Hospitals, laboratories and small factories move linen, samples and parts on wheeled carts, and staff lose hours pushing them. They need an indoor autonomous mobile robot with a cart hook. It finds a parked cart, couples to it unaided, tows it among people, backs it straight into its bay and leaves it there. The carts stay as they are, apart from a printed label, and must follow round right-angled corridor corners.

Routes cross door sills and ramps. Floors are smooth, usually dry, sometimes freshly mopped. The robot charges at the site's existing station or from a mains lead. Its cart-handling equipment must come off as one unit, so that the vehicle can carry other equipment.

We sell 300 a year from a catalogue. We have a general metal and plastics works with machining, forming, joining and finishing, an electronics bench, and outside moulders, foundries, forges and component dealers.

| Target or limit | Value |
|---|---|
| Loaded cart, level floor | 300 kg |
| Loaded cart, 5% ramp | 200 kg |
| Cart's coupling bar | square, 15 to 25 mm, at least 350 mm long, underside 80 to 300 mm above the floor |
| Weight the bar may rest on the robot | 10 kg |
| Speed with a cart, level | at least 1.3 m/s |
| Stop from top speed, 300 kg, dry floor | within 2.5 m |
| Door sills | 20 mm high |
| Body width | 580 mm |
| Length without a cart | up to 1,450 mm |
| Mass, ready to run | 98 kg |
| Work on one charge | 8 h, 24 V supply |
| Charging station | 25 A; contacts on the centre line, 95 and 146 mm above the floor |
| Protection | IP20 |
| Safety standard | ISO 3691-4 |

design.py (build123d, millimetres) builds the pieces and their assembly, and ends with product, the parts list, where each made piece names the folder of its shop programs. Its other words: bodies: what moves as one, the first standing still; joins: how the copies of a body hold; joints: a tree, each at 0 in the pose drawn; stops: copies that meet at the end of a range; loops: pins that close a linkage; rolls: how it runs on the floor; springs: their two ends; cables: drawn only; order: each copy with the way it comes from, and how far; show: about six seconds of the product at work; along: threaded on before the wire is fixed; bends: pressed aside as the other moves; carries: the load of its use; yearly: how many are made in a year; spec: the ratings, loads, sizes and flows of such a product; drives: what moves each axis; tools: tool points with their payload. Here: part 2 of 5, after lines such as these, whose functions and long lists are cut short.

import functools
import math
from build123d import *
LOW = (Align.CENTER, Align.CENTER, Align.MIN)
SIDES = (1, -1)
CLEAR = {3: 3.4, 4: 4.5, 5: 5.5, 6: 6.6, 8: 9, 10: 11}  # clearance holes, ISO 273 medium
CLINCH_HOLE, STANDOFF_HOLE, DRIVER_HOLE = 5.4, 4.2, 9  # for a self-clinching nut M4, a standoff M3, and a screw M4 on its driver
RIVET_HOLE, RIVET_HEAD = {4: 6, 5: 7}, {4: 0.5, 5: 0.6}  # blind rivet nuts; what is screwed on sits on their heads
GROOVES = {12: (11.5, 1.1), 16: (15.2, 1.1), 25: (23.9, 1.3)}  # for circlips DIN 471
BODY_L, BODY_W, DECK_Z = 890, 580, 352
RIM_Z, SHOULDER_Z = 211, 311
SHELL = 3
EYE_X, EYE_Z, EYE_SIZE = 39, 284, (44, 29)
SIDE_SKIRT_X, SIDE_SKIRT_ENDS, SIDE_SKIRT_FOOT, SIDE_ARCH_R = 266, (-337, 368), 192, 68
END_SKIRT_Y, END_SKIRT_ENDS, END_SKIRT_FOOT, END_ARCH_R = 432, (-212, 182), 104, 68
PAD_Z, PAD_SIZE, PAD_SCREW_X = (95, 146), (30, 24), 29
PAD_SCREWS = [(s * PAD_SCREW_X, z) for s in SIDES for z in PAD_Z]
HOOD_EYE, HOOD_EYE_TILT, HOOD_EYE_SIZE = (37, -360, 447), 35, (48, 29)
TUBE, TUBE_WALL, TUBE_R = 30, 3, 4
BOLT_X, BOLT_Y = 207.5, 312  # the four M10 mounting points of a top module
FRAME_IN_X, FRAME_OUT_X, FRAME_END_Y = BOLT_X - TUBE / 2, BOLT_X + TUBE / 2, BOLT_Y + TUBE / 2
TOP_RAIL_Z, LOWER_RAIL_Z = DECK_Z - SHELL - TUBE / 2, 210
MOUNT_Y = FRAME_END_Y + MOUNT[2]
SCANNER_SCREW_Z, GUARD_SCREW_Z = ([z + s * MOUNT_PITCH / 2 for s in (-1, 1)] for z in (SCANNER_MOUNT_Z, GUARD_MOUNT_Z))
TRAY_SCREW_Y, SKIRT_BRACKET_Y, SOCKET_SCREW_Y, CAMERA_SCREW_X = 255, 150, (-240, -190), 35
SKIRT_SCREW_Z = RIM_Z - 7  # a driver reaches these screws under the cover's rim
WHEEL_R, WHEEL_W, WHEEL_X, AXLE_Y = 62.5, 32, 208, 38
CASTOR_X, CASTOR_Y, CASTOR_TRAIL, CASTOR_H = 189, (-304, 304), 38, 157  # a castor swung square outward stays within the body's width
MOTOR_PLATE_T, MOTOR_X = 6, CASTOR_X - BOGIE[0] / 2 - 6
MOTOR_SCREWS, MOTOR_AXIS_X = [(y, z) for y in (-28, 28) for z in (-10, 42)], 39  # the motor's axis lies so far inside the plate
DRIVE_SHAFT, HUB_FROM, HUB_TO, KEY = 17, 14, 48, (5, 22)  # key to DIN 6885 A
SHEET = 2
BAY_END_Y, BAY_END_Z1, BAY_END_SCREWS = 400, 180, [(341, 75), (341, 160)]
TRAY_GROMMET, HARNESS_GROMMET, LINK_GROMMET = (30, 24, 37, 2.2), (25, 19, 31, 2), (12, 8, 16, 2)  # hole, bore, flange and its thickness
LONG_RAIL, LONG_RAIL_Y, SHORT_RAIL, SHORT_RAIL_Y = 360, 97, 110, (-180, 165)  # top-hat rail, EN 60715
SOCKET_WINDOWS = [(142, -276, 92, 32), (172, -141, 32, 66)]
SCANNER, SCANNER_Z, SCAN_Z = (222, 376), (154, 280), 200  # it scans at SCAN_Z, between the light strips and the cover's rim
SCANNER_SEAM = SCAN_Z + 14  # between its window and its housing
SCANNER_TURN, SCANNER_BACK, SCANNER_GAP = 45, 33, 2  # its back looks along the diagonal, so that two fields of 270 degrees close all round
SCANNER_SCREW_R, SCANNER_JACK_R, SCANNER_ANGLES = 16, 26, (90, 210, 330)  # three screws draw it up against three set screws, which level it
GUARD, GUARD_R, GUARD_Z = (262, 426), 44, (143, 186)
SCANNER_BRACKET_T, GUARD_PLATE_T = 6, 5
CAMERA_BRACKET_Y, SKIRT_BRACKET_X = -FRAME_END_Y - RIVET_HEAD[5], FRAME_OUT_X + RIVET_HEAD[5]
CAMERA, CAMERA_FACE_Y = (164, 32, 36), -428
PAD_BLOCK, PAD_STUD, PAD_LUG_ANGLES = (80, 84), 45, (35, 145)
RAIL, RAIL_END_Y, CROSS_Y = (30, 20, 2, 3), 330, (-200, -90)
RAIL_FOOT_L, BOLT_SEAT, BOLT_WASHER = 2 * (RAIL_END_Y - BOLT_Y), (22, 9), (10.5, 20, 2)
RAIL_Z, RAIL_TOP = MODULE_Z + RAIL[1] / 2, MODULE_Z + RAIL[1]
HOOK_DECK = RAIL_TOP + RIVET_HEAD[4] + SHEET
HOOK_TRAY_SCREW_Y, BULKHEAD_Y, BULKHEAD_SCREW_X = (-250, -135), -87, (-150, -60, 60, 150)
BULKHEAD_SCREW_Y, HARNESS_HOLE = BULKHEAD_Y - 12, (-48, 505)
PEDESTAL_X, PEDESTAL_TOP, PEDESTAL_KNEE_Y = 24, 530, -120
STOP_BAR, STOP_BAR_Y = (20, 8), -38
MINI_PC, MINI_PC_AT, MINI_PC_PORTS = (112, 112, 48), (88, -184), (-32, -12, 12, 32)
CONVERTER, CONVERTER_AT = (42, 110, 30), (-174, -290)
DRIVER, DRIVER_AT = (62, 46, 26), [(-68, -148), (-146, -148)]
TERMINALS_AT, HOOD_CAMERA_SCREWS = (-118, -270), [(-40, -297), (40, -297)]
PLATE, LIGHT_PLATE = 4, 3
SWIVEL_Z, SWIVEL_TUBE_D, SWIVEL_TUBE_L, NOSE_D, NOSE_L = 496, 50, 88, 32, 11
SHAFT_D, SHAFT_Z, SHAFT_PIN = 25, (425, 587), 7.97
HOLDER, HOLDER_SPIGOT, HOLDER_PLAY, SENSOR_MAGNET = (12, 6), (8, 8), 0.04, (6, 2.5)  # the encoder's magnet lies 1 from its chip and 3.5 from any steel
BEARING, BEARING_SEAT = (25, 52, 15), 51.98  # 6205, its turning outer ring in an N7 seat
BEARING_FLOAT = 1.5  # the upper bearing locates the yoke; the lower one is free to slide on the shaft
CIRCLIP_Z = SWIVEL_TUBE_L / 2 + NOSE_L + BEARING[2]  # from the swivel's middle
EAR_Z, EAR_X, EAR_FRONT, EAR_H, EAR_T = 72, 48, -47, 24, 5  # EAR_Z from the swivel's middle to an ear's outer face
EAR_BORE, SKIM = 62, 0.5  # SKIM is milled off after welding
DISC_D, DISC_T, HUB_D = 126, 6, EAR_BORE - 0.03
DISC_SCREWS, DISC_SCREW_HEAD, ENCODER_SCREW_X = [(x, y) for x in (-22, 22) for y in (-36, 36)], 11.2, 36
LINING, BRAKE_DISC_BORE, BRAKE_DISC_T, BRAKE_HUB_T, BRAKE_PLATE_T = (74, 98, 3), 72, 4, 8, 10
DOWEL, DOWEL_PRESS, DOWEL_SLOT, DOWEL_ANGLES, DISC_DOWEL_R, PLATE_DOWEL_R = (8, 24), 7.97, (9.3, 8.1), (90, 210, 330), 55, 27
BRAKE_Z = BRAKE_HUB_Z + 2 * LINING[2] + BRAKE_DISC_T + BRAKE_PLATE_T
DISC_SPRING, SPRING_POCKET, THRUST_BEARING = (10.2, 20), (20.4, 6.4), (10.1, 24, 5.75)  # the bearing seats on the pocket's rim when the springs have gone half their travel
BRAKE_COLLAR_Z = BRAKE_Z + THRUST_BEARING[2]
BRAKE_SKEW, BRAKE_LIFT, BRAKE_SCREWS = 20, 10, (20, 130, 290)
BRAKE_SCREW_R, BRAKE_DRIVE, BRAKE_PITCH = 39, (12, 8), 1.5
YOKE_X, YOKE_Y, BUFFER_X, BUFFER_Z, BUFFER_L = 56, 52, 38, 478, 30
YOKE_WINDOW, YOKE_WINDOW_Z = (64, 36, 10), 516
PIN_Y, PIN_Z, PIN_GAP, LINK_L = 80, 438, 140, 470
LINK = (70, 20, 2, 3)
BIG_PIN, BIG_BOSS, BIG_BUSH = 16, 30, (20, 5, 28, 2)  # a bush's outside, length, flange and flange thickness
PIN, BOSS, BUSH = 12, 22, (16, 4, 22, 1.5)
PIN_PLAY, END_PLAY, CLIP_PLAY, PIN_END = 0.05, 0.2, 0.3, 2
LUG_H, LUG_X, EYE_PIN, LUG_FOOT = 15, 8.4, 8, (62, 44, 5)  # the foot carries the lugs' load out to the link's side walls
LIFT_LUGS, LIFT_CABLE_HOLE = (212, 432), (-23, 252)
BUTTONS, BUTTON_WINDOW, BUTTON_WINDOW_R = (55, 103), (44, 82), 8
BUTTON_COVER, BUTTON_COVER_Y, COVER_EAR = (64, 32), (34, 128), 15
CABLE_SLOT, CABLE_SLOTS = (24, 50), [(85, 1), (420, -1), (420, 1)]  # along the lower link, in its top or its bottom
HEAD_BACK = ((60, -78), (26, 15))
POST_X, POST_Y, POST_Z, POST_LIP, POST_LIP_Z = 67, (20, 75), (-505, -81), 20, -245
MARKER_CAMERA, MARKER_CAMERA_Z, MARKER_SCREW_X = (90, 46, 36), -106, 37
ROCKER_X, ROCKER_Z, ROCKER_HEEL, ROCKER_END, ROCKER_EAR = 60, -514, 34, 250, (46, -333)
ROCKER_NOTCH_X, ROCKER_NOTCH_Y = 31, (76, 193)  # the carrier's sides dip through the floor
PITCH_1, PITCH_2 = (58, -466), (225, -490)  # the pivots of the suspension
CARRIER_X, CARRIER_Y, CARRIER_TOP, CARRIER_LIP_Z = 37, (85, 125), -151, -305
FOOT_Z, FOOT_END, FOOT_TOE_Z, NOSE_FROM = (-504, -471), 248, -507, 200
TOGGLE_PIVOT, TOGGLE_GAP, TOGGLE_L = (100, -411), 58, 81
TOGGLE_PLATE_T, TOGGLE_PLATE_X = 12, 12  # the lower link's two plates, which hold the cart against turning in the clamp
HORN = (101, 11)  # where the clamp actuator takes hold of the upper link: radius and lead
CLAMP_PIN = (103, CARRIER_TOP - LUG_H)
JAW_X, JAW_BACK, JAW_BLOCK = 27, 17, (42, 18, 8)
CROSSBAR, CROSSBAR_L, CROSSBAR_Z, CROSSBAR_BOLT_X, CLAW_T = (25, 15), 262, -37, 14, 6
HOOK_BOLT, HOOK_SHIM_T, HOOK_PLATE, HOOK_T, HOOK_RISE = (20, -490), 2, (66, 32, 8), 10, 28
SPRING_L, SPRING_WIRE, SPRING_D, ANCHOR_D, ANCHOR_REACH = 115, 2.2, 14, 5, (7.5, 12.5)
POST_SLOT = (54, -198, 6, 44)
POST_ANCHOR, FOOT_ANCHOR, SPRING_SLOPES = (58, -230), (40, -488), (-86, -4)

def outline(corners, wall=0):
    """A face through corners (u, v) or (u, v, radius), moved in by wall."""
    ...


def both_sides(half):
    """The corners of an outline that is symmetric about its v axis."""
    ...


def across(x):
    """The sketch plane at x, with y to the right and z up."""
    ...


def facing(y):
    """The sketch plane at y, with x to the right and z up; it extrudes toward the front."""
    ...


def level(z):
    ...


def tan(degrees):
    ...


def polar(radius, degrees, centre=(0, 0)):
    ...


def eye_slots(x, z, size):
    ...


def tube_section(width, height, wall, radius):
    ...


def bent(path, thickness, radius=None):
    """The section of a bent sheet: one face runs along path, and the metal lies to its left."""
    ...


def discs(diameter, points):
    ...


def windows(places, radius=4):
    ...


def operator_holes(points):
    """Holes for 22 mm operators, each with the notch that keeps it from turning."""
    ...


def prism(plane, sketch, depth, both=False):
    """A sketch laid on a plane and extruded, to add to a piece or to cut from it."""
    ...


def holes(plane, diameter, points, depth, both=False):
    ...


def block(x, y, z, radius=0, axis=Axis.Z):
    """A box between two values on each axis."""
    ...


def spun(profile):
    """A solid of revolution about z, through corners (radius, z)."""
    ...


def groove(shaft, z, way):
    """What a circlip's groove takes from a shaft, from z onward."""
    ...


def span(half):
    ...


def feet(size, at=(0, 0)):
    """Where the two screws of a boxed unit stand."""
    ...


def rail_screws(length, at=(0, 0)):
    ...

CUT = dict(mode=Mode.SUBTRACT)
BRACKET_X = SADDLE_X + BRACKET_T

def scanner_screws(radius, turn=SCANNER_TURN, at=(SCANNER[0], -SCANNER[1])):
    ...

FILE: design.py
@functools.cache
def make_guard_plate():
    t, z = GUARD_PLATE_T, GUARD_Z[1]
    neck = MOUNT_Y + 2.5 * t
    with BuildPart() as plate:
        with BuildSketch(across(FRAME_IN_X)):
            add(bent([(MOUNT_Y, GUARD_SCREW_Z[1] + 10), (MOUNT_Y, z), (neck, z)], t))
        extrude(amount=TUBE)
        with BuildSketch(level(z)):
            add(outline([(FRAME_IN_X - 16, neck, 4), (GUARD[0], neck, 12), (*GUARD, GUARD_R), (FRAME_IN_X - 16, GUARD[1], 12)]))
        extrude(amount=t)
        add(holes(facing(MOUNT_Y), CLEAR[6], [(BOLT_X, h) for h in GUARD_SCREW_Z], -t), **CUT)
    return plate.part


@functools.cache
def make_guard_strip():
    with BuildPart() as strip:
        with BuildSketch(level(GUARD_Z[0])):
            add(bent([(GUARD[0], SIDE_SKIRT_ENDS[1] + 2), GUARD, (2 - END_SKIRT_ENDS[0], GUARD[1])], LIGHT_PLATE, GUARD_R - LIGHT_PLATE))
        extrude(amount=GUARD_Z[1] - GUARD_Z[0])
    return strip.part


@functools.cache
def make_skirt_bracket():  # bonded to a side skirt
    x, t = SIDE_SKIRT_X - SHELL, LIGHT_PLATE
    with BuildPart() as bracket:
        with BuildSketch(facing(0)):
            add(bent([(SKIRT_BRACKET_X, RIM_Z - 0.5), (SKIRT_BRACKET_X, 162), (x - t, 162), (x - t, 122)], t))
        extrude(amount=25, both=True)
        add(holes(across(SKIRT_BRACKET_X), CLEAR[5], [(0, SKIRT_SCREW_Z)], t), **CUT)
    return bracket.part


def make_pad_block():  # insulates the charging pads and backs the skirt
    with BuildPart() as pad_block:
        with BuildSketch(facing(-BAY_END_Y)):
            with Locations((0, sum(PAD_Z) / 2)):
                Rectangle(*PAD_BLOCK)
            add(discs(CLEAR[4], PAD_SCREWS), **CUT)
            add(discs(CLEAR[5], [(0, z) for z in PAD_Z]), **CUT)
        extrude(amount=END_SKIRT_Y - SHELL - BAY_END_Y)
    return pad_block.part


def make_camera_bracket():  # holds the base's camera behind the cover's slots
    z = EYE_Z - CAMERA[2] / 2 - SHEET
    with BuildPart() as bracket:
        with BuildSketch(across(0)):
            add(bent([(CAMERA_FACE_Y + 4, z), (CAMERA_BRACKET_Y, z), (CAMERA_BRACKET_Y, TOP_RAIL_Z + 10)], SHEET))
        extrude(amount=50, both=True)
        add(holes(level(z), CLEAR[4], [(s * CAMERA_SCREW_X, CAMERA_FACE_Y + CAMERA[1] / 2) for s in SIDES], SHEET), **CUT)
        add(holes(facing(CAMERA_BRACKET_Y), CLEAR[5], [(s * CAMERA_SCREW_X, TOP_RAIL_Z) for s in SIDES], SHEET), **CUT)
        add(prism(facing(CAMERA_BRACKET_Y), windows([(0, EYE_Z + 8, 40, 26)], 6), SHEET), **CUT)
    return bracket.part


# ---------------------------------------------------------------- hook frame, welded

@functools.cache
def make_hook_rail():  # lies under a leg of the hood
    with BuildPart() as rail:
        with BuildSketch(facing(0)):
            add(tube_section(*RAIL))
        extrude(amount=RAIL_END_Y - RAIL_FOOT_L, both=True)
        add(holes(level(0), RIVET_HOLE[4], [(0, y) for y in HOOK_TRAY_SCREW_Y], RAIL[1]), **CUT)
    return rail.part


@functools.cache
def make_rail_foot():  # the solid end of a rail, which a module bolt clamps; its weld is dressed flush
    with BuildPart() as foot:
        with BuildSketch(facing(0)):
            Rectangle(*RAIL[:2])
        extrude(amount=RAIL_FOOT_L / 2, both=True)
        with Locations((0, 0, RAIL[1] / 2)):
            CounterBoreHole(CLEAR[10] / 2, BOLT_SEAT[0] / 2, BOLT_SEAT[1])
    return foot.part


@functools.cache
def make_hook_cross_bar():  # carries the pedestal
    with BuildPart() as bar:
        with BuildSketch(across(0)):
            Rectangle(*RAIL[:2])
        extrude(amount=FRAME_IN_X, both=True)
        add(holes(level(0), 4, [(x, BULKHEAD_SCREW_Y - CROSS_Y[1]) for x in BULKHEAD_SCREW_X], RAIL[1], True), **CUT)
    return bar.part


PEDESTAL_Y = (CROSS_Y[0] - RAIL[0] / 2, CROSS_Y[1] + RAIL[0] / 2)


@functools.cache
def make_pedestal_cheek():  # holds the swivel tube out over the deck
    neck, tube = SWIVEL_Z - SWIVEL_TUBE_L / 2, -math.sqrt((SWIVEL_TUBE_D / 2) ** 2 - (PEDESTAL_X - PLATE) ** 2)
    with BuildPart() as cheek:
        with BuildSketch(across(0)):
            add(outline([(PEDESTAL_Y[0], RAIL_TOP), (PEDESTAL_Y[1], RAIL_TOP), (PEDESTAL_Y[1], neck, 6), (tube, neck), (tube, PEDESTAL_TOP), (PEDESTAL_KNEE_Y, PEDESTAL_TOP, 2 * PLATE)]))
            with Locations((STOP_BAR_Y, neck)):
                Rectangle(STOP_BAR[0] + 0.3, 2 * STOP_BAR[1], **CUT)
        extrude(amount=PLATE / 2, both=True)
    return cheek.part


def make_swivel_stop():  # lies in the cheeks' notches; the yoke's web meets its ends at a quarter turn
    with BuildPart() as bar:
        Box(2 * YOKE_Y, *STOP_BAR, align=LOW)
    return bar.part


def make_pedestal_spine():  # closes the pedestal
    foot, knee = Vector(PEDESTAL_Y[0], RAIL_TOP), Vector(PEDESTAL_KNEE_Y, PEDESTAL_TOP)
    start, middle = foot + (knee - foot) * 0.03, foot + (knee - foot) * 0.72
    with BuildPart() as spine:
        with BuildSketch(across(0)):
            add(bent([(-SWIVEL_TUBE_D / 2, PEDESTAL_TOP), (knee.X, knee.Y), (start.X, start.Y)], PLATE))
        extrude(amount=PEDESTAL_X - PLATE, both=True)
        with BuildSketch(Plane((0, middle.X, middle.Y), x_dir=(1, 0, 0), z_dir=(0, foot.Y - knee.Y, knee.X - foot.X))):
            SlotOverall(40, 20, rotation=90)
        extrude(amount=-PLATE, **CUT)
    return spine.part


NOSES = (NOSE_L, NOSE_L - BEARING_FLOAT)


def swivel_tube_profile(nose):
    """One end of the tube's outside, from the nose's face, as radius and distance from the middle."""
    end = SWIVEL_TUBE_L / 2 + nose
    return [(NOSE_D / 2 - 0.5, end), (NOSE_D / 2, end - 0.5), (NOSE_D / 2, SWIVEL_TUBE_L / 2), (SWIVEL_TUBE_D / 2 - 0.5, SWIVEL_TUBE_L / 2), (SWIVEL_TUBE_D / 2, SWIVEL_TUBE_L / 2 - 0.5)]


def make_swivel_tube():  # its upper nose bears the inner ring that carries the arm; its bore is reamed after welding
    upper, lower = ([(SHAFT_D / 2, SWIVEL_TUBE_L / 2 + nose - 0.5), (SHAFT_D / 2 + 0.5, SWIVEL_TUBE_L / 2 + nose), *swivel_tube_profile(nose)] for nose in NOSES)
    with BuildPart() as tube:
        add(spun(upper + [(r, -z) for r, z in lower[::-1]]))
        add(holes(across(0), SHAFT_PIN, [(0, 0)], SWIVEL_TUBE_D, True), **CUT)
    return tube.part


HOOK_TRAY_UNIT_SCREWS = feet(MINI_PC, MINI_PC_AT) + feet(CONVERTER, CONVERTER_AT) + [(x + v, y) for x, y in DRIVER_AT for _, v in feet(DRIVER)]
HOOK_TRAY_SCREWS = [(s * BOLT_X, y) for s in SIDES for y in HOOK_TRAY_SCREW_Y]


def make_hook_tray():  # carries the hook's electronics
    back, slot = BULKHEAD_SCREW_Y - 13, PEDESTAL_X + 3
    with BuildPart() as tray:
        with BuildSketch():
            add(outline(both_sides([(224, -370, 24), (224, back, 3), (slot, back, 3), (slot, PEDESTAL_Y[0] - 4, 3)])))
            add(windows([SOCKET_WINDOWS[0], (172, -131, 32, 86)]), **CUT)
            add(discs(BOLT_SEAT[0], [(s * BOLT_X, -BOLT_Y) for s in SIDES]), **CUT)
            add(discs(CLEAR[4], HOOK_TRAY_SCREWS), **CUT)
            add(discs(CLINCH_HOLE, HOOK_TRAY_UNIT_SCREWS + rail_screws(SHORT_RAIL, TERMINALS_AT) + HOOD_CAMERA_SCREWS), **CUT)
        extrude(amount=SHEET)
    return tray.part


BRAKE_MOTOR_X, BRAKE_MOTOR_Z, BRAKE_MOTOR_D = -25, 14, 38


def make_bulkhead():  # shuts the hood off from the arm
    z, slot = RAIL_TOP + 2 * SHEET, PEDESTAL_X + 3
    motor = (BRAKE_MOTOR_X / math.cos(math.radians(BRAKE_SKEW)) - BULKHEAD_Y * tan(BRAKE_SKEW), BRAKE_Z + BRAKE_LIFT + BRAKE_MOTOR_Z)
    with BuildPart() as bulkhead:
        with BuildSketch(across(0)):
            add(bent([(BULKHEAD_SCREW_Y - 10, RAIL_TOP), (BULKHEAD_Y, RAIL_TOP), (BULKHEAD_Y, z)], SHEET))
        extrude(amount=160, both=True)
        with BuildSketch(facing(BULKHEAD_Y)):
            add(outline(both_sides([(160, z), (160, z + 2), (222, z + 2, 3), (222, 430, 70), (110, 604, 40), (56, 618, 10), (44, 649, 10)])))
            add(windows([(*motor, 50, 36)], 10), **CUT)
            add(discs(HARNESS_GROMMET[0], [HARNESS_HOLE]), **CUT)
        extrude(amount=SHEET)
        add(prism(facing(BULKHEAD_Y + 1), windows([(0, RAIL_TOP, 2 * slot, 2 * (PEDESTAL_TOP + 3 - RAIL_TOP))]), 30), **CUT)
        add(holes(level(RAIL_TOP), CLEAR[4], [(x, BULKHEAD_SCREW_Y) for x in BULKHEAD_SCREW_X], SHEET), **CUT)
    return bulkhead.part


def hood_camera_seat():
    """The hood camera's place: the middle of its underside."""
    return Pos(0, *HOOD_EYE[1:]) * Rot(-HOOD_EYE_TILT, 0, 0) * Pos(0, 15 + CAMERA[1] / 2, -CAMERA[2] / 2)


def make_hood_camera_bracket():  # tilts the camera upward
    seat, z = hood_camera_seat(), HOOK_DECK
    tip, knee = ((seat * Pos(0, y, -SHEET)).position for y in (-12, 25))
    with BuildPart() as bracket:
        with BuildSketch(across(0)):
            add(bent([(tip.Y, tip.Z), (knee.Y, knee.Z), (knee.Y, z), (HOOD_CAMERA_SCREWS[0][1] + 9, z)], SHEET))
        extrude(amount=52, both=True)
        add(holes(Plane(seat), CLEAR[4], [(s * CAMERA_SCREW_X, 0) for s in SIDES], -SHEET), **CUT)
        add(holes(level(z), CLEAR[4], HOOD_CAMERA_SCREWS, SHEET), **CUT)
    return bracket.part


# ---------------------------------------------------------------- swivel and brake

SHAFT_FIT, SHAFT_THREAD, HOLDER_BORE_L = SHAFT_D - 0.02, 26, HOLDER_SPIGOT[1] + 3


def make_swivel_shaft():  # stands still in two 6205 bearings, with a DIN 471 circlip over the upper one
    with BuildPart() as shaft:
        with Locations((0, 0, SHAFT_Z[0])):
            Cylinder(SHAFT_FIT / 2, SHAFT_Z[1] - SHAFT_Z[0], align=LOW)
        chamfer(shaft.edges().filter_by(GeomType.CIRCLE), 1)
        add(holes(across(0), SHAFT_PIN, [(0, SWIVEL_Z)], SHAFT_D, True), **CUT)
        add(holes(level(SHAFT_Z[1]), 10, [(0, 0)], -SHAFT_THREAD), **CUT)
        add(groove(SHAFT_D, SWIVEL_Z + CIRCLIP_Z, 1), **CUT)
        r, foot = HOLDER_SPIGOT[0] / 2, SHAFT_Z[0]
        add(spun([(0, foot), (r + 0.5, foot), (r, foot + 0.5), (r, foot + HOLDER_BORE_L), (0, foot + HOLDER_BORE_L + r * tan(20))]), **CUT)
    return shaft.part


def make_magnet_holder():  # centres the encoder's magnet on the shaft, and keeps it off the steel
    (d, high), (spigot, length), r = HOLDER, HOLDER_SPIGOT, (HOLDER_SPIGOT[0] - HOLDER_PLAY) / 2
    with BuildPart() as holder:
        add(spun([(0, -high), (d / 2 - 0.5, -high), (d / 2, 0.5 - high), (d / 2, 0), (r, 0), (r, length - 0.5), (r - 0.5, length), (0, length)]))
        add(holes(level(-high), SENSOR_MAGNET[0] + 0.1, [(0, 0)], SENSOR_MAGNET[1]), **CUT)
    return holder.part


DISC_DOWELS, PLATE_DOWELS = ([polar(r, a) for a in DOWEL_ANGLES] for r in (DISC_DOWEL_R, PLATE_DOWEL_R))
HUB_L = EAR_Z - SWIVEL_TUBE_L / 2 - NOSE_L
FLANGE_BORE = 44


@functools.cache
def make_bearing_flange():
    """Carries a swivel bearing. The upper one also has the brake disc's dowels, the lower one the encoder."""
    seat = BEARING[2] - HUB_L
    with BuildPart() as flange:
        add(spun([(FLANGE_BORE / 2, DISC_T), (DISC_D / 2 - 0.5, DISC_T), (DISC_D / 2, DISC_T - 0.5), (DISC_D / 2, 0), (HUB_D / 2, 0), (HUB_D / 2, 1 - HUB_L), (HUB_D / 2 - 1, -HUB_L),
                  (BEARING_SEAT / 2 + 0.5, -HUB_L), (BEARING_SEAT / 2, 0.5 - HUB_L), (BEARING_SEAT / 2, seat), (FLANGE_BORE / 2, seat)]))
        with Locations(*[(x, y, DISC_T) for x, y in DISC_SCREWS]):
            CounterSinkHole(CLEAR[5] / 2, DISC_SCREW_HEAD / 2, DISC_T, 90)
        add(holes(level(0), DOWEL_PRESS, DISC_DOWELS, DISC_T), **CUT)
        add(holes(level(0), 3, [(s * ENCODER_SCREW_X, 0) for s in SIDES], DISC_T), **CUT)
    return flange.part


def yoke_ear_blank():
    """An ear as it is bent and welded on, with stock on its face and in its bore."""
    with BuildPart(mode=Mode.PRIVATE) as blank:
        with BuildSketch(facing(YOKE_Y)):
            add(bent([(EAR_X, -EAR_H), (EAR_X, SKIM), (-EAR_X, SKIM), (-EAR_X, -EAR_H)], EAR_T))
        extrude(amount=YOKE_Y - EAR_FRONT)
        add(holes(level(SKIM), EAR_BORE - 2 * SKIM, [(0, 0)], -EAR_T), **CUT)
    return blank.part


@functools.cache
def make_yoke_ear():  # takes a bearing flange; both are faced and bored in line after welding
    with BuildPart() as ear:
        add(yoke_ear_blank())
        split(bisect_by=level(0), keep=Keep.BOTTOM)
        add(holes(level(0), EAR_BORE, [(0, 0)], -EAR_T), **CUT)
        add(holes(level(0), 5, DISC_SCREWS, -EAR_T), **CUT)
    return ear.part


def make_yoke():
    y, low, high, r = YOKE_Y + 2 * PLATE, PIN_Z - 20, PIN_Z + PIN_GAP + 19, 21
    with BuildPart() as yoke:
        with BuildSketch(level(SWIVEL_Z)):
            add(bent([(-YOKE_X, y), (-YOKE_X, YOKE_Y), (YOKE_X, YOKE_Y), (YOKE_X, y)], PLATE))
        extrude(amount=EAR_Z - 1, both=True)
        cheek = outline([(y, low, 3), (PIN_Y + r, low, 14), (PIN_Y + r, PIN_Z + 22, 10), (PIN_Y + r - 4, PIN_Z + 32, 10), (PIN_Y + r - 4, high - 50, 10),
                         (PIN_Y + r, high - 40, 10), (PIN_Y + r, high, 18), (y, high, 8)])
        for s in SIDES:
            add(prism(across(s * YOKE_X), cheek, -s * PLATE))
        add(holes(across(0), BIG_BUSH[0], [(PIN_Y, PIN_Z), (PIN_Y, PIN_Z + PIN_GAP)], YOKE_X, True), **CUT)
        add(holes(facing(YOKE_Y), CLEAR[6], [(s * BUFFER_X, BUFFER_Z) for s in SIDES], -PLATE), **CUT)
        add(prism(facing(YOKE_Y), windows([(0, YOKE_WINDOW_Z, *YOKE_WINDOW[:2])], YOKE_WINDOW[2]), -PLATE), **CUT)
    return yoke.part


def brake_hub(thickness):
    """With its underside at z = 0."""
    with BuildPart(mode=Mode.PRIVATE) as hub:
        with BuildSketch():
            Circle(LINING[1] / 2)
            Circle(SHAFT_D / 2 + 0.1, **CUT)
        extrude(amount=thickness)
    return hub.part


def make_brake_hub():  # welded to the shaft and then faced
    with BuildPart() as hub:
        add(brake_hub(BRAKE_HUB_T - SKIM))
        add(holes(level(0), DOWEL_PRESS, PLATE_DOWELS, BRAKE_HUB_T), **CUT)
    return hub.part


def dowel_slots(radius):
    with BuildSketch(mode=Mode.PRIVATE) as slots:
        with PolarLocations(radius, len(DOWEL_ANGLES), DOWEL_ANGLES[0]):
            SlotOverall(*DOWEL_SLOT)
    return slots.sketch


def make_brake_disc():  # turns with the yoke, and slides on its dowels
    with BuildPart() as disc:
        with BuildSketch():
            Circle(DISC_D / 2)
            Circle(BRAKE_DISC_BORE / 2, **CUT)
            add(dowel_slots(DISC_DOWEL_R), **CUT)
        extrude(amount=BRAKE_DISC_T)
    return disc.part


def make_brake_plate():  # slides on the hub's dowels, and can follow both linings until they are worn through
    with BuildPart() as plate:
        with BuildSketch():
            Circle(LINING[1] / 2)
            Circle(CLEAR[10] / 2, **CUT)
            add(dowel_slots(PLATE_DOWEL_R), **CUT)
            add(discs(5, [polar(BRAKE_SCREW_R, a + BRAKE_SKEW) for a in BRAKE_SCREWS]), **CUT)
        extrude(amount=-BRAKE_PLATE_T)
        add(holes(level(0), SPRING_POCKET[0], [(0, 0)], -SPRING_POCKET[1]), **CUT)
    return plate.part


BRAKE_COLLAR, BRAKE_SHANK, BRAKE_THREAD, BRAKE_TANG = (24, 3), 38, 24, 14
BRAKE_SHOULDER = BRAKE_Z + BRAKE_LIFT - BRAKE_COLLAR_Z - BRAKE_COLLAR[1]


def make_brake_screw():  # M10, draws the brake plate down through a needle bearing
    (d, t), r = BRAKE_COLLAR, BRAKE_DRIVE[0] / 2
    with BuildPart() as screw:
        add(spun([*shank(10, BRAKE_SHANK), (d / 2, 0), (d / 2, t), (r, t), (r, t + BRAKE_TANG - 0.5), (r - 0.5, t + BRAKE_TANG), (0, t + BRAKE_TANG)]))
        for s in SIDES:
            add(block((s * BRAKE_DRIVE[1] / 2, s * d), span(d), (t + BRAKE_SHOULDER, t + BRAKE_TANG)), **CUT)
    return screw.part


# ---------------------------------------------------------------- pivots: a pin, locked in its boss, turns in two flanged bushes, which its circlips keep in

def boss_length(fork_x, thickness, bush):
    return 2 * (fork_x - max(bush[1], thickness) - END_PLAY)


def clip_seat(fork_x, bush):
    return fork_x + bush[3] + CLIP_PLAY


def boss(outside, bore, length, set_screw):
    with BuildPart() as sleeve:
        Cylinder(outside / 2, length)
        Hole(bore / 2)
        chamfer(sleeve.edges().filter_by(GeomType.CIRCLE), 0.5)
        add(holes(across(0), set_screw, [(0, 0)], outside), **CUT)
    return sleeve.part


def pin(diameter, clip_at):
    with BuildPart() as bar:
        Cylinder((diameter - PIN_PLAY) / 2, 2 * (clip_at + GROOVES[diameter][1] + PIN_END))
        chamfer(bar.edges().filter_by(GeomType.CIRCLE), 0.8)
        for s in SIDES:
            add(groove(diameter, s * clip_at, s), **CUT)
    return bar.part


@functools.cache
def make_link_boss():
    return boss(BIG_BOSS, BIG_PIN, boss_length(YOKE_X, PLATE, BIG_BUSH), 6)


@functools.cache
def make_link_pin():
    return pin(BIG_PIN, clip_seat(YOKE_X, BIG_BUSH))

def make_rocker_boss():  # pivot of pitch 1
    return boss(BOSS, PIN, boss_length(POST_X, LIGHT_PLATE, BUSH), 5)


def make_rocker_pin():
    return pin(PIN, clip_seat(POST_X, BUSH))


def make_carrier_boss():  # pivot of pitch 2
    return boss(BOSS, PIN, boss_length(ROCKER_X, LIGHT_PLATE, BUSH), 5)


def make_carrier_pin():
    return pin(PIN, clip_seat(ROCKER_X, BUSH))


@functools.cache
def make_toggle_boss():  # root of a toggle link
    return boss(BOSS, PIN, boss_length(CARRIER_X, LIGHT_PLATE, BUSH), 5)


@functools.cache
def make_toggle_pin():
    return pin(PIN, clip_seat(CARRIER_X, BUSH))


@functools.cache
def make_jaw_boss():  # tip of a toggle link
    return boss(BOSS, PIN, boss_length(JAW_X, LIGHT_PLATE, BUSH), 5)


@functools.cache
def make_jaw_pin():
    return pin(PIN, clip_seat(JAW_X, BUSH))


@functools.cache
def make_bogie_pin():  # pivot of a bogie
    return pin(PIN, clip_seat(BRACKET_X, BUSH))


# ---------------------------------------------------------------- links

def link_tube():
    with BuildPart(mode=Mode.PRIVATE) as tube:
        with BuildSketch(facing(LINK_L)):
            add(tube_section(*LINK))
        extrude(amount=LINK_L)
        add(holes(across(0), BIG_BOSS, [(0, 0), (LINK_L, 0)], LINK[0], True), **CUT)
    return tube.part


COVER_SCREWS = [(0, y + s * (COVER_EAR / 2 + 2)) for y, s in zip(BUTTON_COVER_Y, (-1, 1))]


def button_window():
    return windows([(0, sum(BUTTONS) / 2, *BUTTON_WINDOW)], BUTTON_WINDOW_R)


def make_upper_link():  # the buttons clamp its top wall; their nuts and contacts go in through the window below
    with BuildPart() as link:
        add(link_tube())
        add(prism(level(0), operator_holes([(0, y) for y in BUTTONS]), LINK[1]), **CUT)
        add(prism(level(0), button_window(), -LINK[1]), **CUT)
        add(holes(level(0), 4, COVER_SCREWS, -LINK[1]), **CUT)
    return link.part


COVER_CABLE_Z = -LINK[1] / 2 - BUTTON_COVER[1] / 2


def make_button_cover():
    (width, depth), (front, rear), top = BUTTON_COVER, BUTTON_COVER_Y, -LINK[1] / 2
    floor, x = top - depth, width / 2
    with BuildPart() as cover:
        with BuildSketch(across(0)):
            add(bent([(front - COVER_EAR, top - SHEET), (front, top - SHEET), (front, floor), (rear, floor), (rear, top - SHEET), (rear + COVER_EAR, top - SHEET)], SHEET))
        extrude(amount=x - 3 * SHEET, both=True)
        with BuildSketch(facing(rear - 3 * SHEET)):
            add(bent([(-x, top - 0.5), (-x, floor), (x, floor), (x, top - 0.5)], SHEET))
        extrude(amount=rear - front - 6 * SHEET)
        add(holes(level(top), CLEAR[4], COVER_SCREWS, -SHEET), **CUT)
        add(holes(facing(front), LINK_GROMMET[0], [(0, COVER_CABLE_Z)], -SHEET), **CUT)
    return cover.part


def cable_slots(side):
    with BuildSketch(mode=Mode.PRIVATE) as slots:
        with Locations(*[(0, y) for y, s in CABLE_SLOTS if s == side]):
            SlotOverall(*CABLE_SLOT[::-1], rotation=90)
    return slots.sketch


def make_lower_link():
    with BuildPart() as link:
        add(link_tube())
        for s in SIDES:  # the harness goes in at the top and out at the bottom
            add(prism(level(0), cable_slots(s), s * LINK[1]), **CUT)
        add(holes(level(0), LINK_GROMMET[0], [LIFT_CABLE_HOLE], LINK[1]), **CUT)
    return link.part


@functools.cache
def make_lug_foot():
    with BuildPart() as foot:
        with BuildSketch(level(-LUG_H)):
            RectangleRounded(*LUG_FOOT[:2], 6)
        extrude(amount=-LUG_FOOT[2])
    return foot.part


@functools.cache
def make_actuator_lug():
    with BuildPart() as lug:
        with BuildSketch(across(0)):
            add(outline(both_sides([(14, -LUG_H), (10, 11, 10)])))
            Circle(EYE_PIN / 2, **CUT)
        extrude(amount=PLATE / 2, both=True)
    return lug.part


# ---------------------------------------------------------------- post and gripper

def make_post_head():
    foot, top = (Vector(*p) for p in HEAD_BACK)
    up = (top - foot).normalized()
    ahead = Vector(-up.Y, up.X) * (2 * PLATE)
    heel = foot + ahead - up * (ahead.Y / up.Y)
    start, tip = foot + up * 4, top + ahead + up * 19
    with BuildPart() as head:
        with BuildSketch(Plane((0, start.X, start.Y), x_dir=(1, 0, 0), z_dir=(0, up.X, up.Y))):
            add(bent([(YOKE_X, -2 * PLATE), (YOKE_X, 0), (-YOKE_X, 0), (-YOKE_X, -2 * PLATE)], PLATE))
        extrude(amount=(top - start).length)
        cheek = outline([(heel.X, heel.Y), (tip.X, tip.Y, 4), (-22, 16, 14), (-19, -PIN_GAP + 26, 20), (-22, -PIN_GAP - 14, 30), (POST_Y[0] - 5, -230), (POST_Y[0], -230), (POST_Y[0], foot.Y)])
        for s in SIDES:
            add(prism(across(s * YOKE_X), cheek, -s * PLATE))
        add(holes(across(0), BIG_BUSH[0], [(0, 0), (0, -PIN_GAP)], YOKE_X, True), **CUT)
    return head.part


def make_post():
    (front, back), (low, high), t = POST_Y, POST_Z, LIGHT_PLATE
    with BuildPart() as post:
        with BuildSketch(level(low)):
            add(bent([(POST_LIP - POST_X, back), (-POST_X, back), (-POST_X, front), (POST_X, front), (POST_X, back), (POST_X - POST_LIP, back)], t))
        extrude(amount=high - low)
        add(block(span(POST_X), (back - 3 * t, back), (low, POST_LIP_Z)), **CUT)
        heel = outline([(back - 3 * t, low), (back + 2, low, 8), (back + 2, PITCH_1[1] + 16, 10), (back - 3 * t, PITCH_1[1] + 36)])
        for s in SIDES:
            add(prism(across(s * POST_X), heel, -s * t))
        add(holes(across(0), BUSH[0], [PITCH_1], POST_X, True), **CUT)
        add(holes(across(0), ANCHOR_D, [POST_ANCHOR], POST_X, True), **CUT)
        add(prism(across(0), windows([POST_SLOT], 2.9), POST_X, True), **CUT)
        add(prism(facing(front), windows([(0, -268, 78, 216)], 10), -t), **CUT)
        add(prism(facing(front), windows([(0, MARKER_CAMERA_Z, 34, 15)], 3), -t), **CUT)
        add(holes(facing(front), CLEAR[4], [(s * MARKER_SCREW_X, MARKER_CAMERA_Z) for s in SIDES], -t), **CUT)
        add(holes(facing(front), 10, [(0, PITCH_1[1])], -t), **CUT)  # lets the key through to the pivot's set screw
    return post.part


def make_post_cap():
    with BuildPart() as cap:
        with BuildSketch(level(POST_Z[1])):
            with Locations((0, sum(POST_Y) / 2)):
                RectangleRounded(2 * POST_X, POST_Y[1] - POST_Y[0], 2 * LIGHT_PLATE)
        extrude(amount=LIGHT_PLATE)
    return cap.part


EAR_ANCHOR, CARRIER_ANCHOR = (polar(SPRING_L, way, start) for way, start in zip(SPRING_SLOPES, (POST_ANCHOR, FOOT_ANCHOR)))


@functools.cache
def make_rocker_cheek():
    """A side of the lower link of the gripper's suspension. Its heel meets the post's web at the end of its drop, and its ear at the end of its lift."""
    top = FOOT_Z[1] - 2
    with BuildPart() as cheek:  # welded to the floor, as its ear is too tall for the press brake
        with BuildSketch(across(0)):
            add(outline([(ROCKER_HEEL, ROCKER_Z, 2), (ROCKER_END, ROCKER_Z, 6), (PITCH_2[0] + 17, top, 15), (108, top, 50),
                         (ROCKER_EAR[0] + 32, ROCKER_EAR[1], 5), ROCKER_EAR, (ROCKER_HEEL, PITCH_1[1] + 16, 20)]))
            for diameter, points in ((BOSS + 0.3, [PITCH_1]), (BUSH[0], [PITCH_2]), (ANCHOR_D, [EAR_ANCHOR, FOOT_ANCHOR])):
                add(discs(diameter, points), **CUT)
        extrude(amount=LIGHT_PLATE / 2, both=True)
    return cheek.part


def make_rocker_floor():  # its rear wings stop the carrier both ways
    x, front, rear = ROCKER_X - LIGHT_PLATE, ROCKER_HEEL + 6, ROCKER_END - 1
    with BuildPart() as floor:
        with BuildSketch(level(ROCKER_Z)):
            add(outline(both_sides([(x, front), (x, ROCKER_NOTCH_Y[0]), (ROCKER_NOTCH_X, ROCKER_NOTCH_Y[0], 2), (ROCKER_NOTCH_X, ROCKER_NOTCH_Y[1], 2), (x, ROCKER_NOTCH_Y[1]), (x, rear)])))
        extrude(amount=LIGHT_PLATE)
    return floor.part


TOGGLE_PIVOTS = [TOGGLE_PIVOT, (TOGGLE_PIVOT[0], TOGGLE_PIVOT[1] - TOGGLE_GAP)]


@functools.cache
def make_carrier_left():
    (front, back), (low, high), t, x = CARRIER_Y, FOOT_Z, LIGHT_PLATE, CARRIER_X
    with BuildPart() as side:
        with BuildSketch(across(x)):
            add(outline([(front, CARRIER_TOP), (front, low, 6), (NOSE_FROM - 5, low), (NOSE_FROM + 10, FOOT_TOE_Z), (FOOT_END, FOOT_TOE_Z), (FOOT_END, high), (back, high, 22),
                         (back, CARRIER_LIP_Z - 14, 4), (back - 3 * t, CARRIER_LIP_Z - 5), (back - 3 * t, CARRIER_TOP)]))
        extrude(amount=-t)
        with BuildSketch(level(CARRIER_LIP_Z)):
            add(bent([(x, back - 3 * t), (x, back), (x - 18, back)], t))
        extrude(amount=CARRIER_TOP - CARRIER_LIP_Z)
        for diameter, points in ((BUSH[0], TOGGLE_PIVOTS), (BOSS + 0.3, [PITCH_2]), (ANCHOR_D, [CARRIER_ANCHOR]), (15, [CLAMP_PIN])):
            add(holes(across(x), diameter, points, -t), **CUT)
    return side.part


def make_carrier_right():
    with BuildPart() as side:
        add(mirror(make_carrier_left(), Plane.YZ, mode=Mode.PRIVATE))
    return side.part


def make_carrier_cap():
    with BuildPart() as cap:
        with BuildSketch(level(CARRIER_TOP)):
            with Locations((0, sum(CARRIER_Y) / 2)):
                RectangleRounded(2 * CARRIER_X, CARRIER_Y[1] - CARRIER_Y[0], 4)
        extrude(amount=LIGHT_PLATE)
    return cap.part


def make_nose_plate():
    """The cart's bar lies on it, and it ties the foot's two sides into a channel as far as the upright."""
    with BuildPart() as plate:
        with BuildSketch(level(FOOT_Z[1])):
            with Locations((0, (CARRIER_Y[1] + FOOT_END) / 2)):
                Rectangle(2 * (CARRIER_X - LIGHT_PLATE), FOOT_END - CARRIER_Y[1])
            add(discs(9, [(0, PITCH_2[0])]), **CUT)
        extrude(amount=-LIGHT_PLATE)
    return plate.part


def hook_plate(y, thickness, width, height, hole):
    with BuildPart() as plate:
        with BuildSketch(facing(y)):
            with Locations((0, HOOK_BOLT[1])):
                RectangleRounded(width, height, 2)
            add(discs(hole, [(s * HOOK_BOLT[0], HOOK_BOLT[1]) for s in SIDES]), **CUT)
        extrude(amount=-thickness)
    return plate.part


def make_nose_block():  # tapped for the hook
    return hook_plate(FOOT_END - HOOK_T, HOOK_T, 2 * (CARRIER_X - LIGHT_PLATE), 2 * (FOOT_Z[1] - LIGHT_PLATE - HOOK_BOLT[1]), 8)


def make_hook_shim():  # sets the hook to the cart's bar
    return hook_plate(FOOT_END, HOOK_SHIM_T, *HOOK_PLATE[:2], CLEAR[8])


def make_hook_base():  # bolts to the nose block
    return hook_plate(FOOT_END + HOOK_SHIM_T, HOOK_PLATE[2], *HOOK_PLATE[:2], CLEAR[8])


HOOK_Y = FOOT_END + HOOK_SHIM_T + HOOK_PLATE[2]


def make_hook():  # rises behind the cart's bar
    low, high = HOOK_BOLT[1] - HOOK_PLATE[1] / 2 + 2, FOOT_Z[1] + HOOK_RISE
    with BuildPart() as hook:
        with BuildSketch(across(0)):
            add(outline([(HOOK_Y, low), (HOOK_Y + 10, low, 4), (HOOK_Y + 22, low + 16, 8), (HOOK_Y + 22, FOOT_Z[1] + 4, 10), (HOOK_Y + 11, high, 4), (HOOK_Y, high, 3)]))
        extrude(amount=HOOK_T / 2, both=True)
    return hook.part


@functools.cache
def make_toggle_plate():  # lower link of the jaw
    with BuildPart() as plate:
        with BuildSketch(across(0)):
            Rectangle(TOGGLE_L, 16, align=(Align.MIN, Align.CENTER))
            add(discs(BOSS, [(0, 0), (TOGGLE_L, 0)]), **CUT)
        extrude(amount=TOGGLE_PLATE_T / 2, both=True)
    return plate.part


@functools.cache
def make_toggle_horn():  # upper link of the jaw, with the actuator's eye
    u, v = polar(*HORN)
    with BuildPart() as plate:
        with BuildSketch(across(0)):
            add(outline([(0, -8), (TOGGLE_L, -8), (TOGGLE_L, 0), (u + 14, v - 7, 8), (u + 6, v + 12, 8), (TOGGLE_L - 12, v + 6, 30), (0, 8)]))
            add(discs(BOSS, [(0, 0), (TOGGLE_L, 0)]), **CUT)
            add(discs(EYE_PIN, [(u, v)]), **CUT)
        extrude(amount=PLATE / 2, both=True)
    return plate.part


def make_jaw():  # stays upright as it swings out and down
    t, low, high = LIGHT_PLATE, -TOGGLE_GAP - 14, 14
    y = JAW_BACK - 2 * t
    with BuildPart() as jaw:
        with BuildSketch(level(low)):
            add(bent([(JAW_X, y), (JAW_X, JAW_BACK), (-JAW_X, JAW_BACK), (-JAW_X, y)], t))
        extrude(amount=high - low - 4)  # the horn swings over the web
        for s in SIDES:
            add(prism(across(s * JAW_X), outline([(y, low), (y, high), (-15, high, 13), (-15, low, 13)]), -s * t))
        add(holes(across(0), BUSH[0], [(0, 0), (0, -TOGGLE_GAP)], JAW_X, True), **CUT)
        add(holes(facing(JAW_BACK), CLEAR[6], [(s * CROSSBAR_BOLT_X, CROSSBAR_Z) for s in SIDES], t), **CUT)
    return jaw.part


def make_jaw_block():  # M6 for the crossbar, behind the jaw's web
    with BuildPart() as nut_plate:
        with BuildSketch(facing(JAW_BACK - LIGHT_PLATE)):
            with Locations((0, CROSSBAR_Z)):
                RectangleRounded(*JAW_BLOCK[:2], 3)
            add(discs(6, [(s * CROSSBAR_BOLT_X, CROSSBAR_Z) for s in SIDES]), **CUT)
        extrude(amount=JAW_BLOCK[2])
    return nut_plate.part


def make_crossbar():
    with BuildPart() as bar:
        Box(CROSSBAR_L, *CROSSBAR)
        add(holes(facing(0), CLEAR[6], [(s * CROSSBAR_BOLT_X, 0) for s in SIDES], CROSSBAR[0], True), **CUT)
    return bar.part


CLAW_Y = 73


@functools.cache
def make_claw():
    with BuildPart() as claw:
        with BuildSketch(across(0)):
            add(outline([(12, -26, 2), (44, -26, 8), (CLAW_Y, -52, 3), (CLAW_Y, -110, 3), (CLAW_Y - 14, -110, 3), (CLAW_Y - 24, -76, 8), (12, -51, 3)]))
        extrude(amount=CLAW_T / 2, both=True)
    return claw.part


# ---------------------------------------------------------------- standard parts

def hexagon(across_flats):
    with BuildSketch(mode=Mode.PRIVATE) as shape:
        RegularPolygon(across_flats / 2, 6, major_radius=False)
    return shape.sketch


def shank(d, length):
    return [(0, -length), (0.4 * d, -length), (d / 2, 0.1 * d - length), (d / 2, 0)]


@functools.cache
def button_screw(d, length):
    head, high, key = {3: (5.7, 1.65, 2), 4: (7.6, 2.2, 2.5), 5: (9.5, 2.75, 3), 6: (10.5, 3.3, 4)}[d]
    with BuildPart() as screw:
        add(spun([*shank(d, length), (head / 2, 0), (head / 2, 0.2 * high), (0.4 * head, 0.7 * high), (0.26 * head, high), (0, high)]))
        add(prism(level(high), hexagon(key), -0.6 * high), **CUT)
    return screw.part


@functools.cache
def cap_screw(d, length):
    head, key = {3: (5.5, 2.5), 5: (8.5, 4), 6: (10, 5), 8: (13, 6), 10: (16, 8)}[d]
    with BuildPart() as screw:
        add(spun([*shank(d, length), (head / 2, 0), (head / 2, 0.9 * d), (head / 2 - 0.1 * d, d), (0, d)]))
        add(prism(level(d), hexagon(key), -0.55 * d), **CUT)
    return screw.part


@functools.cache
def countersunk_screw(d, length, head):
    with BuildPart() as screw:
        add(spun([*shank(d, length)[:3], (d / 2, (d - head) / 2), (head / 2, 0), (0, 0)]))
        add(prism(level(0), hexagon(0.6 * d), -0.4 * d), **CUT)
    return screw.part


@functools.cache
def set_screw(d, length):
    with BuildPart() as screw:
        add(spun([*shank(d, length), (0, 0)]))
        add(prism(level(0), hexagon(d / 2), -0.4 * d), **CUT)
    return screw.part


@functools.cache
def make_crossbar_bolt():
    with BuildPart() as bolt:
        add(spun([*shank(6, 35), (0, 0)]))
        add(prism(level(0), hexagon(10), 4))
    return bolt.part


@functools.cache
def nut(d, across_flats, high, collar=0):
    with BuildPart() as hexagon_nut:
        add(prism(level(0), hexagon(across_flats), high))
        if collar:
            Cylinder(0.45 * across_flats, high + collar, align=LOW)
        Hole(d / 2)
    return hexagon_nut.part


@functools.cache
def ring(bore, outside, high):
    with BuildPart() as sleeve:
        Cylinder(outside / 2, high, align=LOW)
        if bore:
            Hole(bore / 2)
    return sleeve.part


@functools.cache
def make_dowel():
    r, length, edge = DOWEL[0] / 2 + 0.005, DOWEL[1], 0.8
    return spun([(0, 0), (r - edge, 0), (r, edge), (r, length - edge), (r - edge, length), (0, length)])


@functools.cache
def flanged_bush(bore, size):
    outside, length, flange, t = size
    return spun([(bore / 2, t - 0.4), (bore / 2 + 0.4, t), (flange / 2, t), (flange / 2, 0), (outside / 2 + 0.02, 0), (outside / 2 + 0.02, 0.4 - length), (outside / 2 - 0.4, -length), (bore / 2, -length)])


INNER_RING_D = 33.6


@functools.cache
def clinch_nut():
    return spun([(2, -0.9), (CLINCH_HOLE / 2, -0.9), (CLINCH_HOLE / 2, 0), (3.95, 0), (3.95, 2), (2, 2)])


RIVET_NUT = {4: (6.9, 4.7, 5.5, 10), 5: (7.9, 5.6, 6.4, 11.9)}  # head, bore of the neck, and the depths of the thread's ends


@functools.cache
def rivet_nut(d):  # its neck fills the hole, and the fold behind the wall is left off
    (head, neck, start, end), r, high = RIVET_NUT[d], RIVET_HOLE[d] / 2, RIVET_HEAD[d]
    return spun([(neck / 2, high), (head / 2, high), (head / 2, 0), (r, 0), (r, 0.4 - end), (r - 0.4, -end), (d / 2, -end), (d / 2, -start), (neck / 2, -start)])


EARTH_STUD = 10


def make_earth_stud():
    return spun([(0, 0), (2, 0), (2, EARTH_STUD - 0.45), (1.55, EARTH_STUD), (0, EARTH_STUD)])


@functools.cache
def circlip(shaft):
    thick, back, lug, gap, wide, eye = {12: (1, 1.8, 3.3, 3.3, 3.4, 1.7), 16: (1, 2.2, 3.7, 3.3, 3.4, 1.7), 25: (1.2, 3, 4.4, 4.2, 4, 2)}[shaft]
    inner, eye_x = GROOVES[shaft][0] / 2, (gap + wide) / 2
    with BuildPart() as clip:
        with BuildSketch():
            with Locations((0, 0.2 * back)):
                Circle(inner + 0.8 * back)
            with Locations((-eye_x, -0.6 * inner), (eye_x, -0.6 * inner)):
                Rectangle(wide, inner + lug, align=(Align.CENTER, Align.MAX))
            Circle(inner + lug, mode=Mode.INTERSECT)
            Circle(inner, **CUT)
            Rectangle(gap, inner + 2 * lug, align=(Align.CENTER, Align.MAX), **CUT)
            add(discs(eye, [(s * eye_x, -math.sqrt((inner + lug - eye) ** 2 - eye_x ** 2)) for s in SIDES]), **CUT)
        extrude(amount=thick)
    return clip.part


SHOULDER = 25


@functools.cache
def make_eye_screw():
    with BuildPart() as screw:
        add(spun([*shank(6, SHOULDER + 11)[:3], (3, -SHOULDER), (3.98, -SHOULDER), (3.98, 0), (6.5, 0), (6.5, 5), (6, 5.5), (0, 5.5)]))
        add(prism(level(5.5), hexagon(4), -3), **CUT)
    return screw.part


@functools.cache
def spring_anchor(reach):
    with BuildPart() as anchor:
        add(spun([*shank(ANCHOR_D, LIGHT_PLATE), (3.5, 0), (3.5, reach - 2.5), (2, reach - 1.6), (2, reach + 1.6), (3.5, reach + 2.5), (3.5, reach + 3.5), (0, reach + 3.5)]))
        add(prism(level(0), hexagon(10), 3))
    return anchor.part


@functools.cache
def make_return_spring():
    """Along z from one anchor to the other, with an eye at each end."""
    wire, r, coils = SPRING_WIRE, SPRING_D / 2, 31
    eye = r - wire / 2
    shift = r - wire - 2.05
    z0, z1 = shift + 0.65 * eye, SPRING_L - shift - 0.65 * eye
    step = (z1 - z0) / coils
    ribs = [p for k in range(coils) for p in ((r, z0 + (k + 0.3) * step), (r, z0 + (k + 0.6) * step), (eye, z0 + (k + 0.92) * step))]
    with BuildPart() as spring:
        add(spun([(r - wire + 0.3, z0), (eye, z0), *ribs, (eye, z1), (r - wire + 0.3, z1)]))
        for z in (shift, SPRING_L - shift):
            add(prism(across(0), discs(2 * eye + wire, [(0, z)]) - discs(2 * eye - wire, [(0, z)]), wire / 2, True))
    return spring.part


@functools.cache
def make_swivel_buffer():
    return spun([*shank(6, 13), (10, 0), (10, BUFFER_L - 2), (8, BUFFER_L), (0, BUFFER_L)])


# ---------------------------------------------------------------- running gear, bought

def gearmotor_case(side):
    """Right-angle gearbox with its motor, brake and encoder ahead of it; the mounting face lies at x = 0."""
    with BuildPart() as case:
        add(block((0, -side * (MOTOR_AXIS_X + 33)), span(38), (-22, 64), 10, Axis.X))
        add(holes(across(0), 32, [(0, 0)], side * 5))
        for diameter, length in ((66, 128), (58, 150), (44, 160)):
            add(holes(facing(0), diameter, [(-side * MOTOR_AXIS_X, 30)], length + 10))
        add(holes(across(side * 5), 22.1, [(0, 0)], -side * 40), **CUT)
        add(holes(across(0), 6, MOTOR_SCREWS, -side * 14), **CUT)
    return case.part


@functools.cache
def make_drive_shaft():
    with BuildPart() as shaft:
        add(spun([(0, -34.9), (11, -34.9), (11, HUB_FROM), (DRIVE_SHAFT / 2 - 0.01, HUB_FROM), (DRIVE_SHAFT / 2 - 0.01, HUB_TO - 1), (DRIVE_SHAFT / 2 - 0.5, HUB_TO - 0.5), (3, HUB_TO - 0.5), (3, HUB_TO - 17), (0, HUB_TO - 17)]))
        add(make_wheel_key(), **CUT)
    return shaft.part


@functools.cache
def make_wheel_key():
    middle = (HUB_FROM + HUB_TO) / 2
    return block((DRIVE_SHAFT / 2 - 3, DRIVE_SHAFT / 2 + 2), span(KEY[0] / 2), (middle - KEY[1] / 2, middle + KEY[1] / 2), 2.4, Axis.X)


@functools.cache
def make_drive_wheel():
    inner, outer = (WHEEL_X - MOTOR_X + s * WHEEL_W / 2 for s in (-1, 1))
    with BuildPart() as wheel:
        add(spun([(DRIVE_SHAFT / 2, HUB_FROM), (17, HUB_FROM), (17, inner + 10), (42, inner + 10), (44, inner), (48, inner), (48, outer), (44, outer), (42, HUB_TO), (DRIVE_SHAFT / 2, HUB_TO)]))
        add(block((0, DRIVE_SHAFT / 2 + 2.3), span(KEY[0] / 2), (HUB_FROM, HUB_TO)), **CUT)
    return wheel.part


@functools.cache
def tyre(bore_radius, crown):
    return spun([(bore_radius, -WHEEL_W / 2), (WHEEL_R, -WHEEL_W / 2, crown), (WHEEL_R, WHEEL_W / 2, crown), (bore_radius, WHEEL_W / 2)])


@functools.cache
def make_castor_stem():
    with BuildPart() as stem:
        add(spun([(0, -17), (11, -17), (11, -14), (7, -14), (7, -5), (23, -5), (23, -2), (21, 0), (6, 0), (6, 19), (5, 20), (0, 20)]))
    return stem.part


@functools.cache
def make_castor_fork():
    top, x = CASTOR_H - 14, WHEEL_W / 2 + 2
    leg = outline([(-19, top), (21, top), (27, 112, 20), (CASTOR_TRAIL + 19, WHEEL_R + 3, 6), (CASTOR_TRAIL + 3, WHEEL_R - 22, 4), (-19, 116, 12)])
    with BuildPart() as fork:
        add(spun([(7.1, top + 0.1), (7.1, CASTOR_H - 5.1), (25, CASTOR_H - 5.1, 2), (25, top - 2), (12, top - 2), (12, top + 0.1)]))
        add(block(span(x + 3), (-19, 21), (top - 7, top - 3.5)))
        for s in SIDES:
            add(prism(across(s * x), leg, s * 3))
            add(prism(across(s * (x + 3)), Pos(CASTOR_TRAIL, WHEEL_R) * hexagon(15), s * 3))
    return fork.part


@functools.cache
def make_castor_axle():
    half = [(0, WHEEL_W / 2 + 2), (14, WHEEL_W / 2 + 2), (40, WHEEL_W / 2), (41, WHEEL_W / 2 - 3), (6, WHEEL_W / 2 - 3)]
    return spun(half + [(r, -z) for r, z in half[::-1]])


@functools.cache
def make_castor_wheel():
    half = [(6.05, WHEEL_W / 2 - 3.2), (42, WHEEL_W / 2 - 3.2), (43, WHEEL_W / 2), (52, WHEEL_W / 2)]
    return spun(half + [(r, -z) for r, z in half[::-1]])


# ---------------------------------------------------------------- sensors and electronics, bought

def scanner_part(profile):
    with BuildPart(mode=Mode.PRIVATE) as part:
        add(spun(profile))
        add(block(span(60), (SCANNER_BACK, 60), (0, DECK_Z)), **CUT)
    return part.part


@functools.cache
def make_scanner_housing():
    with BuildPart() as housing:
        add(scanner_part([(0, SCANNER_SEAM), (42, SCANNER_SEAM), (45, SCANNER_SEAM + 3), (45, SCANNER_Z[1]), (0, SCANNER_Z[1])]))
        add(holes(level(SCANNER_Z[1]), 5, scanner_screws(SCANNER_SCREW_R, 0, (0, 0)), -12), **CUT)
    return housing.part


@functools.cache
def make_scanner_head():
    z = SCANNER_Z[0]
    return scanner_part([(0, z), (43, z), (43, z + 3), (47, z + 3, 1), (47, z + 16, 2), (44, z + 18), (33, SCANNER_SEAM), (0, SCANNER_SEAM)])


@functools.cache
def make_depth_camera():
    """Stands on z = 0 and looks toward -y."""
    with BuildPart() as camera:
        add(block(span(CAMERA[0] / 2), span(CAMERA[1] / 2), (0, CAMERA[2]), 4, Axis.Y))
        add(prism(facing(-CAMERA[1] / 2), eye_slots(EYE_X, CAMERA[2] / 2, (40, 20)), -1.5), **CUT)
        add(holes(facing(-CAMERA[1] / 2), 10, [(s * EYE_X + u, CAMERA[2] / 2) for s in SIDES for u in (-9, 9)], -4), **CUT)
        add(holes(level(0), 4, [(s * CAMERA_SCREW_X, 0) for s in SIDES], 9), **CUT)
    return camera.part


def make_marker_camera():
    """Its back lies at y = 0, and it looks toward +y."""
    with BuildPart() as camera:
        add(block(span(MARKER_CAMERA[0] / 2), (0, MARKER_CAMERA[1]), span(MARKER_CAMERA[2] / 2), 3, Axis.Y))
        add(holes(facing(MARKER_CAMERA[1]), 13, [(-12, 0), (14, 0)], 3), **CUT)
        add(holes(facing(MARKER_CAMERA[1]), 4, [(28, 0)], 1), **CUT)
        add(holes(facing(0), 4, [(s * MARKER_SCREW_X, 0) for s in SIDES], -8), **CUT)
    return camera.part
